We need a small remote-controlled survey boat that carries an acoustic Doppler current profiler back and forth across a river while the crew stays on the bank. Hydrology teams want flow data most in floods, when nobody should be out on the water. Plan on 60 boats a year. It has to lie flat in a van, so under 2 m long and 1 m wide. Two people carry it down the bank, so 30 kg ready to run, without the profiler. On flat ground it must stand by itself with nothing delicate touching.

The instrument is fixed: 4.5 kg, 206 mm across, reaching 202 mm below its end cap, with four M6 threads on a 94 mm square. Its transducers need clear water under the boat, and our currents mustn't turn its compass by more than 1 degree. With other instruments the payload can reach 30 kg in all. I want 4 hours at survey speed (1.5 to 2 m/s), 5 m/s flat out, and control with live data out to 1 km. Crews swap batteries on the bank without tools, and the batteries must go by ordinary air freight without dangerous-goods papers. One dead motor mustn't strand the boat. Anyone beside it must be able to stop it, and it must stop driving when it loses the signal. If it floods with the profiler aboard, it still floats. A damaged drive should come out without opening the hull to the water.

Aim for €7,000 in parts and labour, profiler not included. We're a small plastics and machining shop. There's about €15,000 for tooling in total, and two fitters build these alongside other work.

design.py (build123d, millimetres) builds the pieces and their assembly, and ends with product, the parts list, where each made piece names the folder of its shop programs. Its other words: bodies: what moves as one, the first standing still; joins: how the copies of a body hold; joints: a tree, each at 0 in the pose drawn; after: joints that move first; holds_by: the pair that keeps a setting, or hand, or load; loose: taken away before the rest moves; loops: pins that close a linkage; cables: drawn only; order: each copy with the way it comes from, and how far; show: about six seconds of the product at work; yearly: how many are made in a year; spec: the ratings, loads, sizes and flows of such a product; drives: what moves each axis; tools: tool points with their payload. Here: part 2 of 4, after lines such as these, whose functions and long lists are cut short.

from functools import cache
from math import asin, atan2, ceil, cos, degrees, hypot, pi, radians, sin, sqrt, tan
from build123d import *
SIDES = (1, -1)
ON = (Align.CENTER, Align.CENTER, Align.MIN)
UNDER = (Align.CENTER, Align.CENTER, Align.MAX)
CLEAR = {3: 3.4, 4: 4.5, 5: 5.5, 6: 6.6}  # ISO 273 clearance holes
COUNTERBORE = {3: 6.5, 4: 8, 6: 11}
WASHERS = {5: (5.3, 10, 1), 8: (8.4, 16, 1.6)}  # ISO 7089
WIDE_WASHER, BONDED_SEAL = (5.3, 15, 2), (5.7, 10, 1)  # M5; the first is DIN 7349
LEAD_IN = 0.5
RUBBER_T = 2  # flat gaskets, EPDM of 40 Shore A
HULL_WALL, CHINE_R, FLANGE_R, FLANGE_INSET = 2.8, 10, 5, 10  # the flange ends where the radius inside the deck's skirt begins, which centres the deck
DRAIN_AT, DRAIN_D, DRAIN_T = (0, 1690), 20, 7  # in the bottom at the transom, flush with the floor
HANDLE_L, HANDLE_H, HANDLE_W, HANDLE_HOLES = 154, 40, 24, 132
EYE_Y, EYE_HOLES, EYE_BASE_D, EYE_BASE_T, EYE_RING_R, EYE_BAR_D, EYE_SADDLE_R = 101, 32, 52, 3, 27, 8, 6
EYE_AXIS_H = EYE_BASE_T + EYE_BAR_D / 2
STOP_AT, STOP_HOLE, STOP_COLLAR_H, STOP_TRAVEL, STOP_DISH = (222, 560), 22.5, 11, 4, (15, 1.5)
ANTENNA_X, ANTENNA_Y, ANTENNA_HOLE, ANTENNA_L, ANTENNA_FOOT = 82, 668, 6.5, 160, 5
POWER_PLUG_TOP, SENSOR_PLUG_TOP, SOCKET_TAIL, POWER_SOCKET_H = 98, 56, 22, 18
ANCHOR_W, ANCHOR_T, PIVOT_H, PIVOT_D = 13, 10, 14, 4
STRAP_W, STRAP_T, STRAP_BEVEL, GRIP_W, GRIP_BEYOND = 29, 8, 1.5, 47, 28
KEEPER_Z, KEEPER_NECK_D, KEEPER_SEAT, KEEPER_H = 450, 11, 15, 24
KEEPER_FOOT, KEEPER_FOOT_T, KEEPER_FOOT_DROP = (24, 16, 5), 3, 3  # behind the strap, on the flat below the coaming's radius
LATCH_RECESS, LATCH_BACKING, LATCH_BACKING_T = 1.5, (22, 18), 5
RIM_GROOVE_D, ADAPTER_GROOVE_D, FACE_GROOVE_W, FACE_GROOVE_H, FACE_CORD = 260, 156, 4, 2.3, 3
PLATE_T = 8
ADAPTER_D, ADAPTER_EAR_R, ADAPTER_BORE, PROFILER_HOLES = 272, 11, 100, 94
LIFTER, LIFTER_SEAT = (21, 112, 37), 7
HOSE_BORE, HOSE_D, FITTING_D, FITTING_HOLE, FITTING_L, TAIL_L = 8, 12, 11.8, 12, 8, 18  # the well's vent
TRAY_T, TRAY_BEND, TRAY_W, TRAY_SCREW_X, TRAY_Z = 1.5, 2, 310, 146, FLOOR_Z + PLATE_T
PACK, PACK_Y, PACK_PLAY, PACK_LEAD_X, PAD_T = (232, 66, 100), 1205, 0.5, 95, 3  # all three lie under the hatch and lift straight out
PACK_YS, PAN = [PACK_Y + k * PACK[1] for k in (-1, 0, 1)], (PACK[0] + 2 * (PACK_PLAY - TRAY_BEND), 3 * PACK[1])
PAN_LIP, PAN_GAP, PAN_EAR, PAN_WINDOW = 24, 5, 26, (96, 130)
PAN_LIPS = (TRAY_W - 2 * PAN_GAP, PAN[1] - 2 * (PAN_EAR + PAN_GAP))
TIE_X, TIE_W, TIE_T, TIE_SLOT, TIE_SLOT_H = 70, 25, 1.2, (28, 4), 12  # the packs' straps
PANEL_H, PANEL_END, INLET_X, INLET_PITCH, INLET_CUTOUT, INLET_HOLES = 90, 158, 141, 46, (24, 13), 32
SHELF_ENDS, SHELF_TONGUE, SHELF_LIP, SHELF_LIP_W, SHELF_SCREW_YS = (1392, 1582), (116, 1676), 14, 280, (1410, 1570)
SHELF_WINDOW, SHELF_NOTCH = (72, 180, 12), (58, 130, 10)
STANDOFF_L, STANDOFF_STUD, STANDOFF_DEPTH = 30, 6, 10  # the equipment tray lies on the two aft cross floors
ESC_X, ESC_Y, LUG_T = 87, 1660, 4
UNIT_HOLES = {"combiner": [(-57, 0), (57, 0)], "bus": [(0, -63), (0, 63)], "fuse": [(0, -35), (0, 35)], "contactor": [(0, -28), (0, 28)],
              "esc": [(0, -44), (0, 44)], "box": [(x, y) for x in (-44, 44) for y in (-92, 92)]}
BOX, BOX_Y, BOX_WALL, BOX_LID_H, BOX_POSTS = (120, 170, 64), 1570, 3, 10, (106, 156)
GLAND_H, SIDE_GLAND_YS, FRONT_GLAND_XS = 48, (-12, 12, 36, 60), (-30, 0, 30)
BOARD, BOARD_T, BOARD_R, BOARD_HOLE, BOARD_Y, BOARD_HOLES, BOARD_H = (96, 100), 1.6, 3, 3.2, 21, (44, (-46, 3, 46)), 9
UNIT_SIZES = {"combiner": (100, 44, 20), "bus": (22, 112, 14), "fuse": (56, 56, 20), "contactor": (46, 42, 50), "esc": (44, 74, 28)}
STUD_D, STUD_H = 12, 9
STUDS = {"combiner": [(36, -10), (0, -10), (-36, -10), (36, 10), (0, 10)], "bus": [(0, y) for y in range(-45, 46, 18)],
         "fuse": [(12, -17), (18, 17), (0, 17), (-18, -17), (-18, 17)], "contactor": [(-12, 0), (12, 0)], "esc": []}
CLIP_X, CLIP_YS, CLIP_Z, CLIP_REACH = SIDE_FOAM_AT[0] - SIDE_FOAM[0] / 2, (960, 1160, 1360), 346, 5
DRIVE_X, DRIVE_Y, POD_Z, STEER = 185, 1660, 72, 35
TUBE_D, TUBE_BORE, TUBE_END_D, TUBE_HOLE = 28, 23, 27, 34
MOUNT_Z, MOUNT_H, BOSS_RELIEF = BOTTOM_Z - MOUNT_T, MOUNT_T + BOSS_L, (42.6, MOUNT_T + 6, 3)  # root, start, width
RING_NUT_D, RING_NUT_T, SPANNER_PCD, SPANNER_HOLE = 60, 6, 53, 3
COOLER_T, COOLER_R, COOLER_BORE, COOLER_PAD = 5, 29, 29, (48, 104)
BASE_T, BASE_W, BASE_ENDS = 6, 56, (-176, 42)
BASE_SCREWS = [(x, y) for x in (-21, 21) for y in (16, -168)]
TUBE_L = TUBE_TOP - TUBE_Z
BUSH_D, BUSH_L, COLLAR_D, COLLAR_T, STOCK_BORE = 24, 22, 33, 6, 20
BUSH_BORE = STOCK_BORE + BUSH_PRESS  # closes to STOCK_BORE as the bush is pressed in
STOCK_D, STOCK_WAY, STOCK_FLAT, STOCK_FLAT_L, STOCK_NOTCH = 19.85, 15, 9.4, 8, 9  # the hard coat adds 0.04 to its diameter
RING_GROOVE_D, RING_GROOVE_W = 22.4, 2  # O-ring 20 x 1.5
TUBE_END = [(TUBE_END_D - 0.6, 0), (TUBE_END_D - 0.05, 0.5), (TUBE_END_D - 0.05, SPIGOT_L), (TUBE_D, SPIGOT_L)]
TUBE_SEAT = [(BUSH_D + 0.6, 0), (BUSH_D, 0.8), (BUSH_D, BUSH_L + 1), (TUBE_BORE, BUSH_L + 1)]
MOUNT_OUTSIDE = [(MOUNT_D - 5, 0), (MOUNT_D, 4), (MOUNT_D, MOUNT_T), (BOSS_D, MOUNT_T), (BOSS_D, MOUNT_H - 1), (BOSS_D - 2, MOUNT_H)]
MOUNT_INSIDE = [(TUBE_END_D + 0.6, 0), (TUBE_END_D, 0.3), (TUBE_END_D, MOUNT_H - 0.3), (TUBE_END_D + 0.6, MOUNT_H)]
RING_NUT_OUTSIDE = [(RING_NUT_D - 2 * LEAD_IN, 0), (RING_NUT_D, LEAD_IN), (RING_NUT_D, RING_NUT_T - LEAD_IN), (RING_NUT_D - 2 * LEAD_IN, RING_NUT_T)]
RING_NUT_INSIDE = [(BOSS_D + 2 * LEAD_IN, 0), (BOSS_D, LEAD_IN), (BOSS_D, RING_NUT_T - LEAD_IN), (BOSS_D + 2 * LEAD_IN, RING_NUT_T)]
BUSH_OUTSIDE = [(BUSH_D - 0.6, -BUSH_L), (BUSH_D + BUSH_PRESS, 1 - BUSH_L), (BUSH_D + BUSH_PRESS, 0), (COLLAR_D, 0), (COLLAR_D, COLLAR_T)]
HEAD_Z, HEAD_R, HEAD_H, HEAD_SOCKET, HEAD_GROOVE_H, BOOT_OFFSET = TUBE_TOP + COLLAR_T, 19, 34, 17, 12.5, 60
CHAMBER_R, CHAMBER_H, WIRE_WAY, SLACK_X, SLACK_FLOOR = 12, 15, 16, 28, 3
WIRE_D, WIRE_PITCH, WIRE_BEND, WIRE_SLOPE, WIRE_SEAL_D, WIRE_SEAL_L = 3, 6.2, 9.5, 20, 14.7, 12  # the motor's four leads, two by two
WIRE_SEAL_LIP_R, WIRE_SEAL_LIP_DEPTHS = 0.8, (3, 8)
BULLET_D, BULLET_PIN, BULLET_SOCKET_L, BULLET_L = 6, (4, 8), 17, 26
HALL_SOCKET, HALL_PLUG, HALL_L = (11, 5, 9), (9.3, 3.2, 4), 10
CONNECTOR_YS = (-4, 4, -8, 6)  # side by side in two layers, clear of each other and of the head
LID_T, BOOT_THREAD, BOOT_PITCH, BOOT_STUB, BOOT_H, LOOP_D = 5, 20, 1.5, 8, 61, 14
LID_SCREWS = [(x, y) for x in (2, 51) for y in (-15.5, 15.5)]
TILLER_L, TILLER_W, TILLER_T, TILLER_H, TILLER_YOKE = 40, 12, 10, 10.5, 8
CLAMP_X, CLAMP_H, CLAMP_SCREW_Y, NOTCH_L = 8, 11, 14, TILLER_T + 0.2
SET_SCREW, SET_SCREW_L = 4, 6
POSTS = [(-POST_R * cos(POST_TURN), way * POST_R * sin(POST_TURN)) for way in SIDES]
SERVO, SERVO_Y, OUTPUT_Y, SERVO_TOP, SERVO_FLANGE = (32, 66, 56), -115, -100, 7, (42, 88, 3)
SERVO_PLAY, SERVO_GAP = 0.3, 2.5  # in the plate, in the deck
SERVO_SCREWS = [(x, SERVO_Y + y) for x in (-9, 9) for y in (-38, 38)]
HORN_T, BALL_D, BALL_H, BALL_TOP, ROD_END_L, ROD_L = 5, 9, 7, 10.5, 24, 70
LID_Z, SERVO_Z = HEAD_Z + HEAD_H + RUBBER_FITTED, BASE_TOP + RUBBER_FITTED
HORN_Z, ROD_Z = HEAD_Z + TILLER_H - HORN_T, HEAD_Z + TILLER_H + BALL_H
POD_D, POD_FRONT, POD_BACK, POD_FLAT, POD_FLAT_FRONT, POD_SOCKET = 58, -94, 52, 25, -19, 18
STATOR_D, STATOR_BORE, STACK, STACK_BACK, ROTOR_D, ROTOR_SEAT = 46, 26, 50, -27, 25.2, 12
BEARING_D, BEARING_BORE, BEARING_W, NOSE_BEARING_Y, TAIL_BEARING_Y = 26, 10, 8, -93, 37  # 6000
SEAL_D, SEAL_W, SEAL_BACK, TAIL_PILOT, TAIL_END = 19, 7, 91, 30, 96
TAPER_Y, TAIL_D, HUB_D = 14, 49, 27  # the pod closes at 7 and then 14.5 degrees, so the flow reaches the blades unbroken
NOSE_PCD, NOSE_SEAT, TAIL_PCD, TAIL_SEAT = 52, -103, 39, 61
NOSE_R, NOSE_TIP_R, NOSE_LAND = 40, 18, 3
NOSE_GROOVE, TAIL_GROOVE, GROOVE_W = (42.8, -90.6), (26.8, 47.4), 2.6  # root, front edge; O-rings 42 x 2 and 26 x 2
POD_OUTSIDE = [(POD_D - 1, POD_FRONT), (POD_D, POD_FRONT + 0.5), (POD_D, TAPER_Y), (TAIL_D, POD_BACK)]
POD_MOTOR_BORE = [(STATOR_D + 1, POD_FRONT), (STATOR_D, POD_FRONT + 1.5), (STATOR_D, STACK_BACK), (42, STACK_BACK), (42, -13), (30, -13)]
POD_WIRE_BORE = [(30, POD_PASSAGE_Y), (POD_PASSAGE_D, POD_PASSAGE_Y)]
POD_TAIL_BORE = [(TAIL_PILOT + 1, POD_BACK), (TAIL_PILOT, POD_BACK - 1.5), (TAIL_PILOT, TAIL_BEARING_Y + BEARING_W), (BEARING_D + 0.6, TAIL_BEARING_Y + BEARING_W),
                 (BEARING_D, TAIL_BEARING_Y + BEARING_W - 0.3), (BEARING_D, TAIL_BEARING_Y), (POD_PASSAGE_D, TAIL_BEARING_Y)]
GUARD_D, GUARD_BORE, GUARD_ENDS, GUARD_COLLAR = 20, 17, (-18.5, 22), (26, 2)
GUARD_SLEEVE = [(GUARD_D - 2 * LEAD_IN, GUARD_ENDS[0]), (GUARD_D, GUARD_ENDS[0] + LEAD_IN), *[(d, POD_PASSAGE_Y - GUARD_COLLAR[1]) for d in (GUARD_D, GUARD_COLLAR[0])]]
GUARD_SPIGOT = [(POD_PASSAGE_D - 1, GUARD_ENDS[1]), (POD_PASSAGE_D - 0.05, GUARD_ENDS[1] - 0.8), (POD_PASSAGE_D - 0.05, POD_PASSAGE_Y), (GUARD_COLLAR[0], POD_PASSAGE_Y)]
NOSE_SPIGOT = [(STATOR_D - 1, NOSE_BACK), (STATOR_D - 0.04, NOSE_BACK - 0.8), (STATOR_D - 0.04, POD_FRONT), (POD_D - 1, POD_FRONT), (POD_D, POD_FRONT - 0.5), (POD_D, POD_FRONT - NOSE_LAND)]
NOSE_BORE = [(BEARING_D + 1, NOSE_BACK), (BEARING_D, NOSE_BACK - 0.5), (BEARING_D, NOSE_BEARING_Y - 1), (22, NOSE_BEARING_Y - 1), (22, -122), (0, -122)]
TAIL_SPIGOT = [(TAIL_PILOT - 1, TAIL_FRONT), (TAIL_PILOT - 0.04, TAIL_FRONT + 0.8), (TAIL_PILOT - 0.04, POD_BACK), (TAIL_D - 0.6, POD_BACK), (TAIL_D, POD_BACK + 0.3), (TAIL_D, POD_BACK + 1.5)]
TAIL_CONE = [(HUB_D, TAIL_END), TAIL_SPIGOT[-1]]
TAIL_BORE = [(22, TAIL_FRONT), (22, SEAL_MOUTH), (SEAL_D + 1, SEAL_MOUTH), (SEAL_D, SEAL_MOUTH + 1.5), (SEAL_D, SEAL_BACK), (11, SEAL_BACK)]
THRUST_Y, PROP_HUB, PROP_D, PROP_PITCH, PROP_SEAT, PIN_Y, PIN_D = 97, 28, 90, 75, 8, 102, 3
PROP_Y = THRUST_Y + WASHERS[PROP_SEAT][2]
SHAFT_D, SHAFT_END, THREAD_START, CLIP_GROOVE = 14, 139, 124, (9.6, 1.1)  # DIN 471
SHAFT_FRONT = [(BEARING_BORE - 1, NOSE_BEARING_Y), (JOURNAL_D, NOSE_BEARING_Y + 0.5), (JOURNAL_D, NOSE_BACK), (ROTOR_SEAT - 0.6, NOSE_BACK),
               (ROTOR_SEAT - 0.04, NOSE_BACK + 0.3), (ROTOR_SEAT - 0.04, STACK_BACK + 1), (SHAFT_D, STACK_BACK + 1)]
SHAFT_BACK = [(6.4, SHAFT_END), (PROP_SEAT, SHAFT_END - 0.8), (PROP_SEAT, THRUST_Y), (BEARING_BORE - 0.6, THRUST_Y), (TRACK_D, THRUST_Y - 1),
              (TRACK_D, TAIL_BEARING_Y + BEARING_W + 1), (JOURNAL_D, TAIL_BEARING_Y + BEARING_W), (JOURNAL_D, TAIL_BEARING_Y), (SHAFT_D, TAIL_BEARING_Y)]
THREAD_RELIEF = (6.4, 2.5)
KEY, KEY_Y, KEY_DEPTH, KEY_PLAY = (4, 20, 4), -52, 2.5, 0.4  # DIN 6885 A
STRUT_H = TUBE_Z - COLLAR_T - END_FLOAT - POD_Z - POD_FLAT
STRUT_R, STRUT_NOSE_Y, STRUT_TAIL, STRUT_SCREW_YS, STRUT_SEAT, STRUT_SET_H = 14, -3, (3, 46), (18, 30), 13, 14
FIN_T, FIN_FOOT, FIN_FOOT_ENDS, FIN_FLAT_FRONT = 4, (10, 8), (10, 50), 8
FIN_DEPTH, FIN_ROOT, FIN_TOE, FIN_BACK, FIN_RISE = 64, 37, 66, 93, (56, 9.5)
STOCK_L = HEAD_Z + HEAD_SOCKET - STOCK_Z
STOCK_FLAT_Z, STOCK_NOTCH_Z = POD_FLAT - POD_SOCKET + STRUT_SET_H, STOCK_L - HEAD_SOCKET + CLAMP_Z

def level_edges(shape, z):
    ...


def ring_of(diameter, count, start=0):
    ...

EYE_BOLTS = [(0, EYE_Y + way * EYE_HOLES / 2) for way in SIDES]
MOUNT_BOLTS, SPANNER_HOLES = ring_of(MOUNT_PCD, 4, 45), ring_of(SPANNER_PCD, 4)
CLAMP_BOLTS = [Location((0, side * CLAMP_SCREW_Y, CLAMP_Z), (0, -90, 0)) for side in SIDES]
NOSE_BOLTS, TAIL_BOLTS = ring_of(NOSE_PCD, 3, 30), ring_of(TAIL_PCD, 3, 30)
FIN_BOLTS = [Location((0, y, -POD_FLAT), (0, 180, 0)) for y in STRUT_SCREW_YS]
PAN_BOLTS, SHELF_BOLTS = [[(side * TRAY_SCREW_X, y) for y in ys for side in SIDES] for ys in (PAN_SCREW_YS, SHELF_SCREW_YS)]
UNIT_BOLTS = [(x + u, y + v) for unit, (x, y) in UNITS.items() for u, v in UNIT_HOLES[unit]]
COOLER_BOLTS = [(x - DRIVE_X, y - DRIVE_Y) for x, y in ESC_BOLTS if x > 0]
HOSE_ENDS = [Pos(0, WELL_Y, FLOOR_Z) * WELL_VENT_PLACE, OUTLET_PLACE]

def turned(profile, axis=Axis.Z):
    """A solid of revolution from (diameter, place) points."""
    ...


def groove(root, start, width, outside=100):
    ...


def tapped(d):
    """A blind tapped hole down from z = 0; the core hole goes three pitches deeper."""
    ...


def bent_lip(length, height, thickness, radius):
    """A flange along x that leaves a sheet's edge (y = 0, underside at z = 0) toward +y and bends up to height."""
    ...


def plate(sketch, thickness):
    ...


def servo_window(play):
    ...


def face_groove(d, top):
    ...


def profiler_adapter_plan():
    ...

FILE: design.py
def make_profiler_adapter():
    """The lid of the well, with its groove on the profiler's end cap. All screws lie on the dry side of their O-rings."""
    with BuildPart() as adapter:
        extrude(profiler_adapter_plan(), amount=PLATE_T)
        add(face_groove(ADAPTER_GROOVE_D, FACE_GROOVE_H), mode=Mode.SUBTRACT)
    return adapter.part


def battery_pad_plan():
    with BuildSketch() as plan:
        Rectangle(*PAN)
        RectangleRounded(*PAN_WINDOW, 15, mode=Mode.SUBTRACT)
    return plan.sketch


def pan_plan():
    with BuildSketch() as plan:
        add(battery_pad_plan())
        with GridLocations(0, PAN[1] - PAN_EAR, 1, 2):
            RectangleRounded(TRAY_W, PAN_EAR, 3)
        with Locations(*[(x, y - PACK_Y) for x, y in PAN_BOLTS]):
            Circle(CLEAR[4] / 2, mode=Mode.SUBTRACT)
    return plan.sketch


def strap_slots():
    with BuildSketch() as slots:
        with GridLocations(2 * TIE_X, 0, 2, 1):
            SlotOverall(TIE_SLOT[0] + TIE_SLOT[1], TIE_SLOT[1])
    return slots.sketch


def inlet_cutouts():
    with BuildSketch() as cutouts:
        with GridLocations(0, INLET_PITCH, 1, 3):
            RectangleRounded(*INLET_CUTOUT, 1, rotation=90)
            with GridLocations(0, INLET_HOLES, 1, 2):
                Circle(CLEAR[3] / 2)
    return cutouts.sketch


def make_battery_tray():
    """Its port lip rises to a shelf on which the three inlets face the hatch; the straps stay in its slots."""
    reach = TRAY_BEND + TRAY_T
    knee = PAN[0] / 2 + TRAY_BEND + reach
    with BuildPart() as tray:
        extrude(pan_plan(), amount=TRAY_T)
        for turn, height in enumerate((PAN_LIP, PAN_LIP, PAN_LIP, PANEL_H - reach)):
            with Locations(Rot(0, 0, 90 * turn) * Pos(0, PAN[1 - turn % 2] / 2)):
                add(bent_lip(PAN_LIPS[turn % 2], height, TRAY_T, TRAY_BEND))
        with Locations(Location(Plane((knee, 0, PANEL_H), x_dir=(0, -1, 0), z_dir=(0, 0, -1)))):
            add(bent_lip(PAN_LIPS[1], reach + 1, TRAY_T, TRAY_BEND))
            Box(PAN_LIPS[1], PANEL_END - knee, TRAY_T, align=(Align.CENTER, Align.MAX, Align.MIN))
        extrude(Pos(INLET_X, 0, PANEL_H) * inlet_cutouts(), amount=-TRAY_T, mode=Mode.SUBTRACT)
        extrude(Plane.XZ * Pos(0, TIE_SLOT_H) * strap_slots(), amount=PAN[1], both=True, mode=Mode.SUBTRACT)
    return tray.part


def make_battery_pad():
    return plate(battery_pad_plan(), PAD_T)


def shelf_plan():
    with BuildSketch() as plan:
        with Locations((0, SHELF_ENDS[0])):
            for width, end in ((TRAY_W, SHELF_ENDS[1]), SHELF_TONGUE):
                Rectangle(width, end - SHELF_ENDS[0], align=(Align.CENTER, Align.MIN))
        fillet(plan.vertices(), 6)
        with Locations((0, BOX_Y)):
            RectangleRounded(*SHELF_WINDOW, mode=Mode.SUBTRACT)
        with Locations(*[(side * TRAY_W / 2, sum(SHELF_SCREW_YS) / 2) for side in SIDES]):
            RectangleRounded(*SHELF_NOTCH, mode=Mode.SUBTRACT)
        for spots, d in ((SHELF_BOLTS, CLEAR[4]), (UNIT_BOLTS, 5.4)):  # 5.4: M4 clinch nuts
            with Locations(*spots):
                Circle(d / 2, mode=Mode.SUBTRACT)
    return plan.sketch


def make_equipment_tray():
    """Carries the box and the switchgear, which lose 12 W between them at full power."""
    with BuildPart() as tray:
        extrude(shelf_plan(), amount=TRAY_T)
        with Locations(Location((0, SHELF_ENDS[0]), 180)):
            add(bent_lip(SHELF_LIP_W, SHELF_LIP, TRAY_T, TRAY_BEND))
    return tray.part


BOARD_BOLTS = [(side * BOARD_HOLES[0], y) for side in SIDES for y in BOARD_HOLES[1]]
# Headers on the board, those along its sides in line with the box's glands
HEADERS = {name: (side * 36, y - BOARD_Y) for side, names in zip(SIDES, (("supply", "coil", "port servo", "port esc"), ("profiler", "probe", "starboard servo", "starboard esc")))
           for name, y in zip(names, SIDE_GLAND_YS)} | {"modem": (-18, -43), "stop": (0, -43), "receiver": (16, -43)}


def make_control_board():
    with BuildPart() as board:
        with BuildSketch():
            RectangleRounded(*BOARD, BOARD_R)
            with Locations(*BOARD_BOLTS):
                Circle(BOARD_HOLE / 2, mode=Mode.SUBTRACT)
        extrude(amount=BOARD_T)
    return board.part


# ---------------------------------------------------------------- steering

def make_steering_tube():
    """Both ends alike; the bushes' collars land on them. It joins the bottom to the deck, so the drive comes out without opening the hull."""
    other_end = lambda profile: [(d, TUBE_L - z) for d, z in profile]
    with BuildPart() as tube:
        add(turned(TUBE_END + other_end(TUBE_END)[::-1] + other_end(TUBE_SEAT) + TUBE_SEAT[::-1]))
    return tube.part


def make_tube_flange():
    """A through-hull fitting: its threaded boss passes bottom and doubler, and stands above its ring nut. The cooling plate seats on the boss alone."""
    with BuildPart() as flange:
        add(turned(MOUNT_OUTSIDE + MOUNT_INSIDE[::-1]))
        add(turned(groove(*BOSS_RELIEF)), mode=Mode.SUBTRACT)
        with Locations(*[(x, y, MOUNT_H) for x, y in MOUNT_BOLTS]):
            add(tapped(4), mode=Mode.SUBTRACT)
    return flange.part


def make_flange_nut():
    """Set with a pin spanner at 25 N m, it holds the bottom against the flange at 3 MPa."""
    with BuildPart() as nut:
        add(turned(RING_NUT_OUTSIDE + RING_NUT_INSIDE[::-1]))
        with Locations(*SPANNER_HOLES):
            Hole(SPANNER_HOLE / 2)
    return nut.part


def cooling_plate_plan():
    x, y, r = ESC_X - DRIVE_X, ESC_Y - DRIVE_Y, COOLER_R
    inboard, outboard, front, back = x - COOLER_PAD[0] / 2, x + COOLER_PAD[0] / 4, y - COOLER_PAD[1] / 2, y + COOLER_PAD[1] / 2
    with BuildSketch() as plan:
        Polygon((r, -r), (r, r), (-r, r), (outboard, back), (inboard, back), (inboard, front), (outboard, front), (-r, -r), align=None)
        fillet(plan.vertices(), 15)
        Circle(COOLER_BORE / 2, mode=Mode.SUBTRACT)
    return plan.sketch


def make_cooling_plate():
    """Leads a speed controller's 21 W through the tube flange into the river at 1.8 K/W, with paste on both seats, and touches no plastic. Turned over it is the starboard one."""
    with BuildPart() as cooler:
        extrude(cooling_plate_plan(), amount=COOLER_T)
        for spots, d in ((MOUNT_BOLTS, CLEAR[4]), (COOLER_BOLTS, 4)):
            with Locations(*spots):
                Hole(d / 2)
    return cooler.part


def make_steering_bush():
    """Its collar lies between the tube and the head or strut, so it stays in when frost eases the press."""
    with BuildPart() as bush:
        add(turned([*BUSH_OUTSIDE, (BUSH_BORE + 1, COLLAR_T), (BUSH_BORE, COLLAR_T - LEAD_IN), (BUSH_BORE, LEAD_IN - BUSH_L), (BUSH_BORE + 0.6, -BUSH_L)]))
        add(turned(groove(0, (COLLAR_T - RING_GROOVE_W) / 2, RING_GROOVE_W, RING_GROOVE_D)), mode=Mode.SUBTRACT)
    return bush.part


def steering_plate_outline():
    with BuildSketch() as plan:
        with Locations((0, BASE_ENDS[0])):
            RectangleRounded(BASE_W, BASE_ENDS[1] - BASE_ENDS[0], 10, align=(Align.CENTER, Align.MIN))
    return plan.sketch


def make_steering_plate():
    """Holds the top of the steering tube and the servo at their distance. It slides on the tube's spigot, and is bonded at whatever height the deck gives it."""
    with BuildPart() as base:
        with BuildSketch():
            add(steering_plate_outline())
            add(servo_window(SERVO_PLAY), mode=Mode.SUBTRACT)
        extrude(amount=BASE_T)
        Hole(TUBE_END_D / 2)
        chamfer(base.edges().filter_by(GeomType.CIRCLE).filter_by(lambda e: abs(e.radius - TUBE_END_D / 2) < 0.01).sort_by(Axis.Z)[0], LEAD_IN)
        for spots, d in ((BASE_SCREWS, CLEAR[5]), (POSTS, 5), (SERVO_SCREWS, 4)):
            with Locations(*spots):
                Hole(d / 2)
    return base.part


def servo_flange_plan():
    with BuildSketch() as plan:
        with Locations((0, SERVO_Y)):
            RectangleRounded(*SERVO_FLANGE[:2], 4)
        add(servo_window(0), mode=Mode.SUBTRACT)
        with Locations(*SERVO_SCREWS):
            Circle(CLEAR[4] / 2, mode=Mode.SUBTRACT)
    return plan.sketch


def make_servo_gasket():
    return plate(servo_flange_plan(), RUBBER_T)


def make_steering_shaft():
    """Bonded into the strut, whose set screw clocks it on the flat. The notch takes the tiller, which carries the drive on its shoulder."""
    with BuildPart() as shaft:
        Cylinder(STOCK_D / 2, STOCK_L, align=ON)
        chamfer(shaft.edges().filter_by(GeomType.CIRCLE), LEAD_IN)
        Hole(STOCK_WAY / 2)
        for turn, across, z, length in ((0, STOCK_FLAT, STOCK_FLAT_Z, STOCK_FLAT_L), (-90, STOCK_NOTCH, STOCK_NOTCH_Z, NOTCH_L)):
            with Locations(Rot(0, 0, turn) * Pos(0, -across, z)):
                Box(STOCK_D, 5, length, align=(Align.CENTER, Align.MAX, Align.CENTER), mode=Mode.SUBTRACT)
    return shaft.part


def head_plan(radius=HEAD_R):
    with BuildSketch() as plan:
        SlotCenterPoint((BOOT_OFFSET / 2, 0), (BOOT_OFFSET, 0), 2 * radius)
    return plan.sketch


def tiller_plan():
    with BuildSketch() as plan:
        SlotCenterPoint((-(TILLER_L + STOCK_NOTCH + TILLER_YOKE) / 2, 0), (-TILLER_L, 0), TILLER_W)
        with Locations((-STOCK_NOTCH, 0)):
            RectangleRounded(TILLER_YOKE, 2 * HEAD_R, 1, align=(Align.MAX, Align.CENTER))
        fillet([v for v in plan.vertices() if abs(v.X + STOCK_NOTCH + TILLER_YOKE) < 0.01 and abs(v.Y) < TILLER_W], 3.5)
    return plan.sketch


def make_tiller():
    """Two screws draw its yoke into the shaft's notch, and the shaft into the head's socket."""
    with BuildPart() as tiller:
        extrude(tiller_plan(), amount=TILLER_T)
        with Locations((-TILLER_L, 0)):
            Hole(4 / 2)
        with Locations(*[Pos(0, 0, TILLER_T - TILLER_H) * place for place in CLAMP_BOLTS]):
            Cylinder(CLEAR[4] / 2, TILLER_L, align=ON, mode=Mode.SUBTRACT)
    return tiller.part


def slack_pocket():
    with BuildSketch() as pocket:
        SlotCenterPoint(((BOOT_OFFSET + SLACK_X) / 2, 0), (BOOT_OFFSET, 0), 2 * CHAMBER_R)
    return pocket.sketch


def make_steering_head():
    """Houses the drive's four connectors and the slack of their leads; the same hand serves both drives. The O-ring lies above the clamp and keeps the deck's water out."""
    with BuildPart() as head:
        extrude(head_plan(), amount=HEAD_H)
        with Locations((-CLAMP_X, 0)):
            Box(HEAD_R, 2 * HEAD_R, CLAMP_H, align=(Align.MAX, Align.CENTER, Align.MIN), mode=Mode.SUBTRACT)
        extrude(Pos(0, 0, SLACK_FLOOR) * slack_pocket(), amount=HEAD_H, mode=Mode.SUBTRACT)
        extrude(Pos(0, 0, HEAD_H) * head_plan(CHAMBER_R), amount=-CHAMBER_H, mode=Mode.SUBTRACT)
        add(turned([(0, 0), (STOCK_BORE + 2 * LEAD_IN, 0), (STOCK_BORE, LEAD_IN), (STOCK_BORE, HEAD_SOCKET), (WIRE_WAY, HEAD_SOCKET), (WIRE_WAY, HEAD_H), (0, HEAD_H)]), mode=Mode.SUBTRACT)
        add(turned(groove(0, HEAD_GROOVE_H, RING_GROOVE_W, RING_GROOVE_D)), mode=Mode.SUBTRACT)
        with Locations(*[(x, y, HEAD_H) for x, y in LID_SCREWS]):
            add(tapped(3), mode=Mode.SUBTRACT)
        with Locations(*[place * Pos(0, 0, CLAMP_X) for place in CLAMP_BOLTS]):
            add(tapped(4), mode=Mode.SUBTRACT)
    return head.part


def lid_plan(opening):
    with BuildSketch() as plan:
        add(head_plan())
        add(opening, mode=Mode.SUBTRACT)
        with Locations(*LID_SCREWS):
            Circle(CLEAR[3] / 2, mode=Mode.SUBTRACT)
    return plan.sketch


def make_head_lid():
    return plate(lid_plan(Pos(BOOT_OFFSET, 0) * Circle(BOOT_THREAD / 2)), LID_T)


def head_gasket_plan():
    return lid_plan(head_plan(CHAMBER_R))


def make_head_gasket():
    return plate(head_gasket_plan(), RUBBER_T)


# ---------------------------------------------------------------- pod

def facing(spots, y, aft):
    """Places on a plane across the pod, with z pointing aft or forward."""
    return [Location((x, y, z), (-90 if aft else 90, 0, 0)) for x, z in spots]


def make_pod_body():
    with BuildPart() as pod:
        add(turned(POD_OUTSIDE + POD_TAIL_BORE + POD_WIRE_BORE[::-1] + POD_MOTOR_BORE[::-1], Axis.Y))
        with Locations(Pos(0, POD_FLAT_FRONT, POD_FLAT), Location((0, FIN_FLAT_FRONT, -POD_FLAT), (0, 180, 0))):
            Box(POD_D, POD_BACK - POD_FLAT_FRONT, POD_D, align=(Align.CENTER, Align.MIN, Align.MIN), mode=Mode.SUBTRACT)
        seat = POD_FLAT - RING_GROOVE_W
        add(turned([(0, POD_FLAT), (RING_GROOVE_D, POD_FLAT), (RING_GROOVE_D, seat), (STOCK_BORE, seat), (STOCK_BORE, POD_SOCKET), (WIRE_WAY, POD_SOCKET), (WIRE_WAY, 11), (0, 11)]), mode=Mode.SUBTRACT)
        for places, d in (([Pos(0, y, POD_FLAT) for y in STRUT_SCREW_YS] + FIN_BOLTS, 4), (facing(NOSE_BOLTS, POD_FRONT, False) + facing(TAIL_BOLTS, POD_BACK, True), 3)):
            with Locations(*places):
                add(tapped(d), mode=Mode.SUBTRACT)
    return pod.part


def make_lead_guard():
    """Bonded into the pod, it encloses the propeller shaft from the stator back, so the motor's leads lie on a still face."""
    with BuildPart() as guard:
        add(turned([*GUARD_SLEEVE, *GUARD_SPIGOT[::-1], *[(GUARD_BORE, y) for y in GUARD_ENDS[::-1]]], Axis.Y))
    return guard.part


def nose_curve():
    """Shoulder, the point where the two radii meet, and tip, as (radius, y)."""
    shoulder, offset = POD_FRONT - NOSE_LAND, NOSE_R - POD_D / 2
    run, share = sqrt((NOSE_R - NOSE_TIP_R) ** 2 - offset ** 2), NOSE_R / (NOSE_R - NOSE_TIP_R)
    return (POD_D / 2, shoulder), (offset * (share - 1), shoulder - run * share), (0, shoulder - run - NOSE_TIP_R)


def make_pod_nose():
    shoulder, meeting, tip = nose_curve()
    with BuildPart() as nose:
        with BuildSketch():
            with BuildLine():
                Polyline(tip, *[(d / 2, y) for d, y in NOSE_BORE[::-1] + NOSE_SPIGOT])
                RadiusArc(shoulder, meeting, NOSE_R)
                RadiusArc(meeting, tip, NOSE_TIP_R)
            make_face()
        revolve(axis=Axis.Y)
        add(turned(groove(*NOSE_GROOVE, GROOVE_W), Axis.Y), mode=Mode.SUBTRACT)
        with Locations(*facing(NOSE_BOLTS, NOSE_SEAT, False)):
            Cylinder(COUNTERBORE[3] / 2, 30, align=ON, mode=Mode.SUBTRACT)
            Cylinder(CLEAR[3] / 2, POD_FRONT - NOSE_SEAT, align=UNDER, mode=Mode.SUBTRACT)
    return nose.part


def make_tail_cap():
    with BuildPart() as cap:
        add(turned([*TAIL_SPIGOT, TAIL_CONE[0], (TAIL_BORE[-1][0], TAIL_END), *TAIL_BORE[::-1]], Axis.Y))
        add(turned(groove(*TAIL_GROOVE, GROOVE_W), Axis.Y), mode=Mode.SUBTRACT)
        with Locations(*facing(TAIL_BOLTS, TAIL_SEAT, True)):
            Cylinder(COUNTERBORE[3] / 2, 30, align=ON, mode=Mode.SUBTRACT)
            Cylinder(CLEAR[3] / 2, TAIL_SEAT - POD_BACK, align=UNDER, mode=Mode.SUBTRACT)
    return cap.part


def keyway_plan():
    with BuildSketch() as plan:
        with Locations((0, KEY_Y)):
            SlotOverall(KEY[1] + KEY_PLAY, KEY[0], rotation=90)
    return plan.sketch


def make_propeller_shaft():
    with BuildPart() as shaft:
        add(turned([(0, NOSE_BEARING_Y), *SHAFT_FRONT, *SHAFT_BACK[::-1], (0, SHAFT_END)], Axis.Y))
        add(turned(groove(CLIP_GROOVE[0], TAIL_BEARING_Y + BEARING_W, CLIP_GROOVE[1]), Axis.Y), mode=Mode.SUBTRACT)
        add(turned(groove(THREAD_RELIEF[0], THREAD_START - THREAD_RELIEF[1], THREAD_RELIEF[1]), Axis.Y), mode=Mode.SUBTRACT)
        extrude(Pos(0, 0, ROTOR_SEAT / 2 - KEY_DEPTH) * keyway_plan(), amount=KEY[2], mode=Mode.SUBTRACT)
        with Locations((0, PIN_Y)):
            Hole(PIN_D / 2)
    return shaft.part

def strut_plan():
    with BuildSketch() as plan:
        with BuildLine():
            for side in SIDES:
                TangentArc((side * STRUT_R, STRUT_NOSE_Y), (side * STRUT_TAIL[0], STRUT_TAIL[1]), tangent=(0, 1))
            CenterArc((0, STRUT_NOSE_Y), STRUT_R, 180, 180)
            Line((-STRUT_TAIL[0], STRUT_TAIL[1]), STRUT_TAIL)
        make_face()
        fillet(plan.vertices().group_by(Axis.Y)[-1], 3)
    return plan.sketch


def make_strut():
    with BuildPart() as strut:
        extrude(strut_plan(), amount=STRUT_H, dir=(0, 0, 1))
        with Locations((0, 0, STRUT_H)):
            CounterSinkHole(STOCK_BORE / 2, STOCK_BORE / 2 + LEAD_IN, counter_sink_angle=90)
        with Locations(*[(0, y, STRUT_H) for y in STRUT_SCREW_YS]):
            CounterBoreHole(CLEAR[4] / 2, COUNTERBORE[4] / 2, STRUT_H - STRUT_SEAT)
        with Locations(Location((0, 0, STRUT_SET_H), (90, 0, 0))):
            Cylinder(SET_SCREW / 2, 2 * STRUT_R, align=ON, mode=Mode.SUBTRACT)
    return strut.part


def fin_side():
    """The fin seen from port, as (y, z) about the pod's origin."""
    top, under = -POD_FLAT, -POD_FLAT - FIN_FOOT[1]
    corners = {(FIN_FOOT_ENDS[0], top): 1, (FIN_FOOT_ENDS[0], under): 3, (FIN_ROOT, under): 5, (FIN_TOE, -FIN_DEPTH): 12, (FIN_BACK, -FIN_DEPTH): 4,
               (FIN_BACK, top + FIN_RISE[1]): 2, (FIN_RISE[0], top): 10}
    with BuildSketch() as side:
        Polygon(*corners, align=None)
        for corner, radius in corners.items():
            fillet(side.vertices().sort_by_distance(corner)[0], radius)
    return side.sketch


def fin_foot():
    with BuildSketch() as foot:
        with Locations((FIN_FOOT_ENDS[1], -POD_FLAT - FIN_FOOT[1])):
            RectangleRounded(FIN_FOOT_ENDS[1], 3 * FIN_FOOT[1], 4, align=(Align.MAX, Align.MIN))
    return foot.sketch


def make_pod_fin():
    """Takes the ground just ahead of the propeller and 19 below its tips. Lying behind the steering axis, it also balances the pod's nose in a turn."""
    with BuildPart() as fin:
        extrude(Plane.YZ * fin_foot(), amount=FIN_FOOT[0] / 2, both=True)
        extrude(Plane.YZ * fin_side(), amount=FIN_FOOT[0], both=True, mode=Mode.INTERSECT)
        extrude(Plane.YZ * fin_side(), amount=FIN_T / 2, both=True)
        with Locations(*FIN_BOLTS):
            Hole(CLEAR[4] / 2, FIN_FOOT[1] + 1)
    return fin.part


# ---------------------------------------------------------------- standard parts

def revolved(profile, axis=Axis.Z):
    with BuildPart() as piece:
        add(turned(profile, axis))
    return piece.part


def hexagon(across, z0, z1):
    with BuildPart() as prism:
        with BuildSketch(Plane.XY.offset(z0)):
            RegularPolygon(across / 2, 6, major_radius=False)
        extrude(amount=z1 - z0)
    return prism.part


@cache
def make_screw(standard, d, length):
    key = {3: 2.5, 4: 3, 5: 4, 6: 5}[d]
    if standard == "ISO4762":
        across = {3: 5.5, 4: 7, 5: 8.5, 6: 10}[d]
        head = [(d, 0), (across, 0), (across, 0.9 * d), (0.9 * across, d)]
    elif standard == "ISO7380":
        head, key = [(d, 0), (1.9 * d, 0), (1.9 * d, 0.08 * d), (1.7 * d, 0.25 * d), (1.3 * d, 0.45 * d), (0.8 * d, 0.55 * d)], {3: 2, 4: 2.5, 5: 3, 6: 4}[d]
    elif standard == "ISO10642":
        head, key = [(d, -0.62 * d), (2.24 * d, 0)], 3
    else:
        head, key = [(d, 0)], d / 2
    top = head[-1][1]
    with BuildPart() as screw:
        add(turned([(0, -length), (0.77 * d, -length), (d, 0.12 * d - length), *head, (0, top)]))
        add(hexagon(key, top - 0.42 * d, top), mode=Mode.SUBTRACT)
    return screw.part


@cache
def make_nut(d, across, height, collar=0):
    with BuildPart() as nut:
        add(hexagon(across, 0, height))
        if collar:
            add(turned([(0, height), (0.94 * across, height), (0.8 * across, collar), (0, collar)]))
        Hole(d / 2)
    return nut.part


def make_lock_nut(d):
    return make_nut(d, *{5: (8, 4.7, 6.2), 8: (13, 6.8, 9.2)}[d])


@cache
def make_sleeve(bore, outside, z0, z1):
    return revolved([(bore, z0), (outside, z0), (outside, z1), (bore, z1)])


def make_washer(d):
    return make_sleeve(*WASHERS[d][:2], 0, WASHERS[d][2])


def make_bonded_seal():
    return make_sleeve(*BONDED_SEAL[:2], 0, BONDED_SEAL[2])


def make_pin(d, length):
    return revolved([(0, 0), (0.8 * d, 0), (d, 0.1 * d), (d, length - 0.1 * d), (0.8 * d, length), (0, length)])


def make_o_ring(bore, cord):
    with BuildPart() as ring:
        Torus((bore + cord) / 2, cord / 2)
    return ring.part


def make_clinch_nut():
    return revolved([(4, -0.9), (5.4, -0.9), (5.4, 0), (7.9, 0), (7.9, 2), (4, 2)])


def make_standoff():
    with BuildPart() as standoff:
        add(hexagon(7, 0, STANDOFF_L))
        Cylinder(4 / 2, STANDOFF_STUD, align=UNDER)
        with Locations((0, 0, STANDOFF_L)):
            Hole(4 / 2, STANDOFF_DEPTH)
    return standoff.part


def make_thumb_screw(d, length):
    """DIN 464."""
    neck, top = 1.5 * d, 2.3 * d
    return revolved([(0, -length), (d, -length), (d, 0), (2 * d, 0), (2 * d, neck), (4 * d, neck), (4 * d, top), (0, top)])


def make_cable_clip():
    """Cables run along y."""
    with BuildPart() as clip:
        add(make_block((28, 20, 2)))
        with BuildSketch(Plane.XZ):
            with Locations((0, CLIP_REACH + 0.25)):
                RectangleRounded(20, 10.5, 3)
                RectangleRounded(16, 6.5, 1, mode=Mode.SUBTRACT)
        extrude(amount=5, both=True)
    return clip.part


def make_gland():
    with BuildPart() as gland:
        add(turned([(0, -8), (12, -8), (12, 5.5), (16.7, 5.5), (16.7, 16), (12, 22), (0, 22)]))
        add(hexagon(15, 0, 3.5))
        Hole(6.5 / 2)
    return gland.part


def make_circlip():
    with BuildPart() as clip:
        with BuildSketch():
            Circle(13.2 / 2)
            with GridLocations(4.4, 0, 2, 1):
                with Locations((0, 6.4)):
                    Circle(1.7)
            Circle(CLIP_GROOVE[0] / 2, mode=Mode.SUBTRACT)
            Rectangle(1.2, 10, align=(Align.CENTER, Align.MIN), mode=Mode.SUBTRACT)
        extrude(amount=1)
    return clip.part


def make_key():
    with BuildPart() as key:
        with BuildSketch():
            SlotOverall(KEY[1], KEY[0], rotation=90)
        extrude(amount=KEY[2])
    return key.part


# ---------------------------------------------------------------- bought deck fittings

def make_handle():
    end = HANDLE_L / 2
    with BuildPart() as handle:
        with BuildSketch(Plane.YZ) as arch:
            Polygon((2 - end, 0), (22 - end, 0), (31 - end, HANDLE_H - 11), (end - 31, HANDLE_H - 11), (end - 22, 0), (end - 2, 0), (end - 3, 9), (end - 18, HANDLE_H), (18 - end, HANDLE_H), (3 - end, 9), align=None)
            fillet([v for v in arch.vertices() if v.Y > 20], 9)
        extrude(amount=HANDLE_W / 2, both=True)
        fillet([e for e in handle.edges() if abs((e @ 0.5).X) > HANDLE_W / 2 - 0.1 and (e @ 0.5).Z > 0.1], 2.5)
        with BuildSketch():
            with GridLocations(0, HANDLE_HOLES, 1, 2):
                RectangleRounded(HANDLE_W + 8, HANDLE_L - HANDLE_HOLES + 2, 4)
        extrude(amount=8, taper=10)
        with GridLocations(0, HANDLE_HOLES, 1, 2):
            Cylinder(6 / 2, 13, align=ON, mode=Mode.SUBTRACT)
    return handle.part


def make_bow_eye_base():
    with BuildPart() as base:
        with BuildSketch(Plane.YZ):
            Rectangle(2 * EYE_SADDLE_R, EYE_AXIS_H, align=(Align.CENTER, Align.MIN))
            with Locations((0, EYE_AXIS_H)):
                Circle(EYE_SADDLE_R)
        extrude(amount=18.5, both=True)
        Cylinder(EYE_BASE_D / 2, EYE_BASE_T, align=ON)
        fillet([e for e in level_edges(base.part, EYE_BASE_T) if abs(abs((e @ 0.5).Y) - EYE_SADDLE_R) < 0.01], EYE_BASE_T)
        with Locations((0, 0, EYE_AXIS_H)):
            Cylinder(EYE_BAR_D / 2 + 0.05, 37, rotation=(0, 90, 0), mode=Mode.SUBTRACT)
        with Locations(*[(x, y - EYE_Y, EYE_BASE_T) for x, y in EYE_BOLTS]):
            CounterSinkHole(CLEAR[5] / 2, 11.2 / 2, counter_sink_angle=90)
    return base.part


def make_bow_ring():
    with BuildPart() as ring:
        with BuildLine() as path:
            knuckle, drop = 7, 7
            Line((knuckle - EYE_RING_R, 0), (EYE_RING_R - knuckle, 0))
            for side in SIDES:
                TangentArc((side * (EYE_RING_R - knuckle), 0), (side * EYE_RING_R, -drop), tangent=(side, 0))
            CenterArc((0, -drop), EYE_RING_R, 180, 180)
        with BuildSketch(Plane.YZ.offset(knuckle - EYE_RING_R)):
            Circle(EYE_BAR_D / 2)
        sweep(path=path.wire())
    return ring.part


def make_stop_button():
    return revolved([(0, -28), (20, -28), (20, -14), (22, -14), (22, 0), (31, 0), (31, STOP_COLLAR_H - 1), (29, STOP_COLLAR_H), (24.2, STOP_COLLAR_H), (24.2, 2), (0, 2)])


def make_stop_mushroom():
    skirt, (dish, depth) = STOP_COLLAR_H + STOP_TRAVEL, STOP_DISH
    rim = skirt + 12
    with BuildPart() as head:
        with BuildSketch(Plane.XZ):
            with BuildLine():
                Polyline((dish, rim), (dish - 2 * depth, rim - depth), (0, rim - depth), (0, 2 + STOP_TRAVEL), (12, 2 + STOP_TRAVEL), (12, skirt), (21, skirt), (27, skirt + 4), (27, skirt + 7))
                TangentArc((dish, rim), (27, skirt + 7), tangent=(4, -1))
            make_face()
        revolve(axis=Axis.Z)
    return head.part


def make_antenna_socket():
    """SMA bulkhead jack, 1/4-36 UNS."""
    with BuildPart() as jack:
        add(turned([(0, -18), (4.5, -18), (4.5, -9), (6.35, -9), (6.35, ANTENNA_FOOT + 7), (0, ANTENNA_FOOT + 7)]))
        add(hexagon(12, 0, ANTENNA_FOOT))
    return jack.part


def make_antenna():
    return revolved([(0, 8), (6.35, 8), (6.35, 0), (14, 0), (14, 14), (13.2, 14.5), (13.2, 16), (13.6, 16.5), (12, 60), (8.5, 112), (5.5, 120), (5.2, ANTENNA_L - 2), (3, ANTENNA_L), (0, ANTENNA_L)])


def make_power_socket():
    return revolved([(0, -SOCKET_TAIL), (17, -SOCKET_TAIL), (17, -12), (20, -12), (20, 0), (29, 0), (29, POWER_SOCKET_H + 4), (21, POWER_SOCKET_H + 4), (21, POWER_SOCKET_H + 18), (0, POWER_SOCKET_H + 18)])


def make_power_plug():
    top = POWER_PLUG_TOP
    return revolved([(0, 18), (21, 18), (21, 5), (27, 5), (27, 30), (24, 32), (24, top - 22), (23, top - 22), (23, top - 20), (25, top - 20), (25, top - 4), (20, top), (9, top), (9, top - 8), (0, top - 8)])


def make_sensor_socket():
    """M12 A-coded, IEC 61076-2-101."""
    with BuildPart() as socket:
        add(turned([(0, -SOCKET_TAIL), (12, -SOCKET_TAIL), (12, -12), (16, -12), (16, 0), (12, 0), (12, 14), (0, 14)]))
        add(hexagon(19, 0, 4))
    return socket.part


def make_sensor_plug():
    top = SENSOR_PLUG_TOP
    return revolved([(0, 14), (12, 14), (12, 5), (15, 5), (15, 18), (13, 19), (13, 38), (8, top), (5, top), (5, top - 6), (0, top - 6)])


def make_boot():
    """Cable gland M20 x 1.5 with a ribbed bend protector."""
    ribs = [point for z in range(10, BOOT_H - 20, 12) for point in ((17, z), (17, z + 3), (26, z + 6), (26, z + 9), (17, z + 11))]
    with BuildPart() as boot:
        add(turned([(0, -BOOT_STUB), (BOOT_THREAD, -BOOT_STUB), (BOOT_THREAD, 4), (26, 4), (26, 8), *ribs, (17, BOOT_H - 15), (26, BOOT_H - 13), (26, BOOT_H - 3), (21, BOOT_H), (0, BOOT_H)]))
        add(hexagon(24, 0, 4))
        Hole(LOOP_D / 2)
    return boot.part


def make_latch_anchor(latch):
    _, _, holes, (low, high) = latch
    with BuildPart() as anchor:
        with BuildSketch():
            with Locations((0, (low + high) / 2)):
                RectangleRounded(ANCHOR_W, high - low, 5)
        extrude(amount=ANCHOR_T)
        with BuildSketch(Plane.YZ):
            SlotCenterPoint((0, (PIVOT_H + 5) / 2), (0, PIVOT_H), 9)
        extrude(amount=ANCHOR_W / 2, both=True)
        with Locations((0, 0, PIVOT_H)):
            Cylinder(PIVOT_D / 2, STRAP_W + 1, rotation=(0, 90, 0))
        with Locations(*[(0, y, ANCHOR_T) for y in holes]):
            Hole(CLEAR[4] / 2, ANCHOR_T)
            Cylinder(COUNTERBORE[4] / 2, LATCH_RECESS, align=UNDER, mode=Mode.SUBTRACT)
        with Locations((0, max(holes) + 7)):
            Box(ANCHOR_W, high - low, 1, align=(Align.CENTER, Align.MIN, Align.MIN), mode=Mode.SUBTRACT)
    return anchor.part


def make_latch_strap(reach):
    """Four such straps squeeze the hatch gasket with 320 N."""
    half, slot = STRAP_W / 2, ANCHOR_W + 0.6
    with BuildPart() as strap:
        with BuildSketch() as plan:
            side = [(half - 3, 12), (half, 8), (half, -8), (half - 1, -14), (half - 1, 14 - reach), (half + 1, 6 - reach), (half + 1, -6 - reach), (6, -15 - reach), (6, -GRIP_BEYOND - reach)]
            Polygon(*side[::-1], *[(-x, y) for x, y in side], align=None)
            with Locations((0, 18 - reach)):
                RectangleRounded(slot, reach + 10, 3, align=(Align.CENTER, Align.MIN), mode=Mode.SUBTRACT)
            with Locations((0, 0.3 - reach)):
                Circle(KEEPER_NECK_D / 2, mode=Mode.SUBTRACT)
        extrude(amount=STRAP_T / 2, both=True)
        chamfer(strap.faces().sort_by(Axis.Z)[-1].outer_wire().edges(), STRAP_BEVEL)
        with Locations((0, -GRIP_BEYOND - reach)):
            grip = Box(GRIP_W, 14, 14, mode=Mode.PRIVATE)
        add(grip.fillet(4, grip.edges()))
        Cylinder(PIVOT_D / 2 + 0.05, STRAP_W + 2, rotation=(0, 90, 0), mode=Mode.SUBTRACT)
    return strap.part


def make_latch_keeper():
    with BuildPart() as keeper:
        with BuildSketch(), Locations((0, -KEEPER_FOOT_DROP)):
            RectangleRounded(*KEEPER_FOOT)
        extrude(amount=KEEPER_FOOT_T)
        add(turned([(0, 0), (12, 0), (12, 8), (KEEPER_NECK_D, 9), (KEEPER_NECK_D, 20), (15, 21.5), (15, 23), (13, KEEPER_H), (0, KEEPER_H)]))
        with Locations((0, 0, KEEPER_H)):
            CounterBoreHole(4.3 / 2, COUNTERBORE[4] / 2, LATCH_RECESS)
    return keeper.part


def make_lifting_handle():
    width, length, height = LIFTER
    with BuildPart() as handle:
        with BuildSketch(Plane.YZ) as arch:
            Rectangle(length, height, align=(Align.CENTER, Align.MIN))
            Rectangle(2 * PROFILER_HOLES - length, height - 8, align=(Align.CENTER, Align.MIN), mode=Mode.SUBTRACT)
            fillet([v for v in arch.vertices() if v.Y > 1], 12)
        extrude(amount=width / 2, both=True)
        fillet([e for e in handle.edges() if abs((e @ 0.5).X) > width / 2 - 0.1 and (e @ 0.5).Z > 0.1], 2)
        with Locations(*[(0, way * PROFILER_HOLES / 2, height) for way in SIDES]):
            CounterBoreHole(CLEAR[6] / 2, COUNTERBORE[6] / 2, height - LIFTER_SEAT)
    return handle.part


def make_vent_fitting():
    """Skin fitting with a hose tail; z = 0 is the wet face of the wall."""
    end = -FITTING_L - TAIL_L
    return revolved([(6, end), (HOSE_BORE - 1, end), (HOSE_BORE + 0.4, end + 2), (HOSE_BORE + 0.4, -FITTING_L), (FITTING_D, -FITTING_L), (FITTING_D, 0), (FITTING_D + 6, 0), (FITTING_D + 4, 2), (6, 2)])


def make_vent_hose():
    (a, b), (c, d) = [[(end * Pos(0, 0, -reach)).position for reach in (FITTING_L + 1, FITTING_L + TAIL_L + 2)] for end in HOSE_ENDS]
    with BuildPart() as hose:
        with BuildLine() as path:
            Line(a, b)
            Spline(b, d, tangents=(b - a, c - d))
            Line(d, c)
        with BuildSketch(Plane(a, z_dir=b - a)):
            Circle(HOSE_D / 2)
            Circle(HOSE_BORE / 2, mode=Mode.SUBTRACT)
        sweep(path=path.wire())
    return hose.part


def make_hose_clip():
    with BuildPart() as clip:
        Cylinder(HOSE_D / 2 + 0.6, 7)
        with Locations((HOSE_D / 2, 0)):
            Box(3.5, 5, 7, align=(Align.MIN, Align.CENTER, Align.CENTER))
        Hole(HOSE_D / 2 - 0.3)
    return clip.part


def make_drain_socket():
    return revolved([(14, -HULL_WALL), (DRAIN_D - 0.4, -HULL_WALL), (DRAIN_D - 0.4, 0), (32, 0), (32, 1), (24, DRAIN_T), (14, DRAIN_T)])


def make_drain_plug():
    with BuildPart() as plug:
        add(turned([(0, -2), (14, -2), (14, DRAIN_T), (22, DRAIN_T), (22, DRAIN_T + 3), (0, DRAIN_T + 3)]))
        with Locations((0, 0, DRAIN_T + 3)):
            Box(4, 18, 9, align=ON)
    return plug.part


# ---------------------------------------------------------------- bought drive parts

def make_stator():
    front, outside = STACK_BACK - STACK, STATOR_D - 0.04
    return revolved([(28, front - 6), (40, front - 6), (41, front), (outside, front), (outside, STACK_BACK), (41, STACK_BACK), (40, STACK_BACK + 7.5), (18, STACK_BACK + 7.5),
                     (18, STACK_BACK + 6), (28, STACK_BACK + 6), (28, STACK_BACK), (STATOR_BORE, STACK_BACK), (STATOR_BORE, front), (28, front)], Axis.Y)


def make_rotor():
    with BuildPart() as rotor:
        add(turned(groove(ROTOR_SEAT, STACK_BACK - STACK - 1, STACK + 2, ROTOR_D), Axis.Y))
        with Locations((0, KEY_Y)):
            Box(KEY[0] + 0.04, 2 * STACK, ROTOR_SEAT / 2 - KEY_DEPTH + KEY[2] + 0.2, align=ON, mode=Mode.SUBTRACT)
    return rotor.part


def make_shaft_seal():
    """The open side, at z = 0, faces the water."""
    return revolved([(SEAL_D, 0), (SEAL_D, SEAL_W), (12, SEAL_W), (9.6, 2), (12, 0.5), (13.5, 5), (17, 5), (17, 0)])


BLADE = [(8, 17, 4.6, 0), (16, 23, 3.8, 0), (25, 31, 2.9, 1), (34, 32, 2.1, 3), (41, 22, 1.4, 6), (44, 8, 0.9, 9)]  # radius, chord, thickness, skew


def make_propeller(hand):
    """Three blades; hand 1 turns clockwise ahead, seen from astern."""
    with BuildPart() as blade:
        for r, chord, thickness, skew in BLADE:
            angle = atan2(PROP_PITCH, 2 * pi * r)
            along = Vector(0, sin(angle), -hand * cos(angle))
            with BuildSketch(Plane(Vector(r, PROP_Y + PROP_HUB / 2, 0) + along * skew, x_dir=along, z_dir=(1, 0, 0))):
                Ellipse(chord / 2, thickness / 2)
        loft()
    with BuildPart() as propeller:
        add(turned([(0, PROP_Y), (HUB_D, PROP_Y), (22, PROP_Y + PROP_HUB), (0, PROP_Y + PROP_HUB)], Axis.Y))
        with Locations(*[Rot(0, 30 + 120 * k, 0) for k in range(3)]):
            add(blade.part)
        add(turned(groove(0, PROP_Y, PROP_HUB, PROP_SEAT + 0.04), Axis.Y), mode=Mode.SUBTRACT)
        with Locations((0, PROP_Y)):
            Box(PIN_D + 0.1, 2 * (PIN_Y - PROP_Y) + PIN_D + 0.6, 19, mode=Mode.SUBTRACT)
    return propeller.part


WIRE_SPOTS = [(x * WIRE_PITCH / 2, y * WIRE_PITCH / 2) for x in SIDES for y in SIDES[::-1]]  # three phases, then the sensors' lead


def make_lead_seal():
    """Slid down the leads while they are held taut, it closes the top of the steering shaft; its two lips squeeze it onto the leads."""
    with BuildPart() as seal:
        Cylinder(WIRE_SEAL_D / 2, WIRE_SEAL_L, align=UNDER)
        chamfer(seal.edges().sort_by(Axis.Z)[0], 2 * LEAD_IN)
        with Locations(*[(0, 0, -depth) for depth in WIRE_SEAL_LIP_DEPTHS]):
            Torus(WIRE_SEAL_D / 2, WIRE_SEAL_LIP_R)
        with Locations(*WIRE_SPOTS):
            Hole(WIRE_D / 2)
    return seal.part


def make_phase_socket():
    """With its insulating sleeve. The motor's four connectors pass the bushes and the head's wire way one after another."""
    (pin, length), end = BULLET_PIN, BULLET_SOCKET_L
    return revolved([(0, 0), (BULLET_D, 0), (BULLET_D, end), (pin, end), (pin, end - length - 1), (0, end - length - 1)])


def make_phase_plug():
    (pin, length), seat = BULLET_PIN, BULLET_SOCKET_L
    return revolved([(0, seat - length), (pin - 1, seat - length), (pin + 0.04, seat - length + 1), (pin + 0.04, seat), (BULLET_D, seat), (BULLET_D, BULLET_L), (0, BULLET_L)])


def make_hall_socket():
    with BuildPart() as socket:
        Box(*HALL_SOCKET, align=ON)
        with Locations((0, 0, HALL_L)):
            Box(*HALL_PLUG, align=UNDER, mode=Mode.SUBTRACT)
    return socket.part


def make_hall_plug():
    with BuildPart() as plug:
        with Locations((0, 0, HALL_L)):
            Box(HALL_PLUG[0] + 0.04, HALL_PLUG[1] + 0.04, HALL_PLUG[2], align=UNDER)
    return plug.part


def in_the_head(x, y, connector_y):
    """A lead that leaves the shaft at x, y and slopes down across the head: its first bend's radius and corner, and its connector's place, z along it."""
    radius, slope = WIRE_BEND + WIRE_PITCH / 2 - x, radians(WIRE_SLOPE)
    run, way = radius * tan(pi / 4 + slope / 2), Vector(cos(slope), 0, -sin(slope))
    corner = Vector(x, y, HEAD_SOCKET + run)
    return radius, corner, Location(Plane(corner + way * (run + 1) + (0, connector_y - y, 0), x_dir=(0, 1, 0), z_dir=way))


HEAD_WIRES = [in_the_head(*spot, y) for spot, y in zip(WIRE_SPOTS, CONNECTOR_YS)]
CONNECTORS = [place for _, _, place in HEAD_WIRES]


def spline(z0, z1):
    """Servo spline, 15 teeth, 8 across."""
    with BuildPart() as teeth:
        with BuildSketch(Plane.XY.offset(z0)):
            Polygon(*[corner for pair in zip(ring_of(8, 15), ring_of(7, 15, 12)) for corner in pair], align=None)
        extrude(amount=z1 - z0)
    return teeth.part


SPLINE_TOP = HORN_Z - SERVO_Z + HORN_T - 1
SERVO_SOCKET = Location((0, SERVO_Y, SERVO_TOP - SERVO[2] + 4), (180, 0, 0))


def make_servo_case():
    with BuildPart() as case:
        with BuildSketch(Plane.XY.offset(SERVO_TOP)):
            add(servo_window(0))
        extrude(amount=-SERVO[2])
        extrude(servo_flange_plan(), amount=SERVO_FLANGE[2])
        with Locations(SERVO_SOCKET):
            Cylinder(12 / 2, 14, align=ON)  # M12 socket
        with Locations((0, OUTPUT_Y, SERVO_TOP)):
            Hole(12.1 / 2, 8)
    return case.part


def make_servo_output():
    with BuildPart() as output:
        add(turned([(0, SERVO_TOP - 8), (12, SERVO_TOP - 8), (12, HORN_Z - SERVO_Z), (0, HORN_Z - SERVO_Z)]))
        add(spline(HORN_Z - SERVO_Z, SPLINE_TOP))
        with Locations((0, 0, SPLINE_TOP)):
            Hole(4 / 2, 9)
    return output.part


def make_servo_horn():
    with BuildPart() as horn:
        with BuildSketch():
            Circle(8)
            SlotCenterPoint((-TILLER_L / 2, 0), (0, 0), 11)
        extrude(amount=HORN_T)
        add(spline(0, HORN_T - 1), mode=Mode.SUBTRACT)
        Hole(CLEAR[4] / 2)
        with Locations((-TILLER_L, 0)):
            Hole(4 / 2)
    return horn.part


def make_rod_ball():
    with BuildPart() as ball:
        with Locations((0, 0, BALL_H)):
            Sphere(BALL_D / 2)
        split(bisect_by=Plane.XY.offset(BALL_TOP), keep=Keep.BOTTOM)
        add(turned([(0, 0), (8, 0), (5.6, 4), (0, 4)]))
        Hole(4.1 / 2)
    return ball.part


def make_rod_end():
    with BuildPart() as end:
        Cylinder(15 / 2, 4.5)
        add(turned([(0, 5), (4.4, 5), (7.5, 11), (7.5, ROD_END_L), (4, ROD_END_L), (4, 12), (0, 12)], Axis.Y))
        Sphere(BALL_D / 2 + 0.02, mode=Mode.SUBTRACT)
    return end.part


# ---------------------------------------------------------------- bought electrics

def make_block(size, radius=2):
    with BuildPart() as block:
        with BuildSketch():
            RectangleRounded(*size[:2], radius)
        extrude(amount=size[2])
    return block.part


def make_unit(kind, fins=0):
    """A potted unit with screw lugs, and terminal studs or moulded-in leads."""
    size = UNIT_SIZES[kind]
    with BuildPart() as unit:
        add(make_block(size, 4))
        with BuildSketch():
            SlotCenterPoint((0, 0), UNIT_HOLES[kind][1], 12)
            with Locations(*UNIT_HOLES[kind]):
                Circle(CLEAR[4] / 2, mode=Mode.SUBTRACT)
        extrude(amount=LUG_T)
        for x, y in STUDS[kind]:
            with Locations((x, y, size[2])):
                Cylinder(STUD_D / 2, STUD_H - 4, align=ON)
                Cylinder(STUD_D / 4, STUD_H, align=ON)
        if fins:
            with Locations(*[(side * size[0] / 2, 0, z) for side in SIDES for z in range(7, size[2] - 3, 4)]):
                Box(2 * fins, size[1], 2, mode=Mode.SUBTRACT)
    return unit.part


def make_terminal_boot():
    """Stretched over a stud and its lug; the lead leaves by its neck."""
    bore = STUD_D - 0.8
    return revolved([(bore, 0), (STUD_D + 4, 0), (STUD_D + 4, STUD_H + 3), (11, STUD_H + 9), (8, STUD_H + 9), (8, STUD_H + 3), (bore, STUD_H + 1)])


GLAND_PLACES = [Location((side * BOX[0] / 2, y, GLAND_H), (0, side * 90, 0)) for side in SIDES for y in SIDE_GLAND_YS] + [Location((x, -BOX[1] / 2, GLAND_H), (90, 0, 0)) for x in FRONT_GLAND_XS]
LID_POSTS = [(x * BOX_POSTS[0] / 2, y * BOX_POSTS[1] / 2) for x in SIDES for y in SIDES]
BOARD_POSTS = [(x, y + BOARD_Y) for x, y in BOARD_BOLTS]
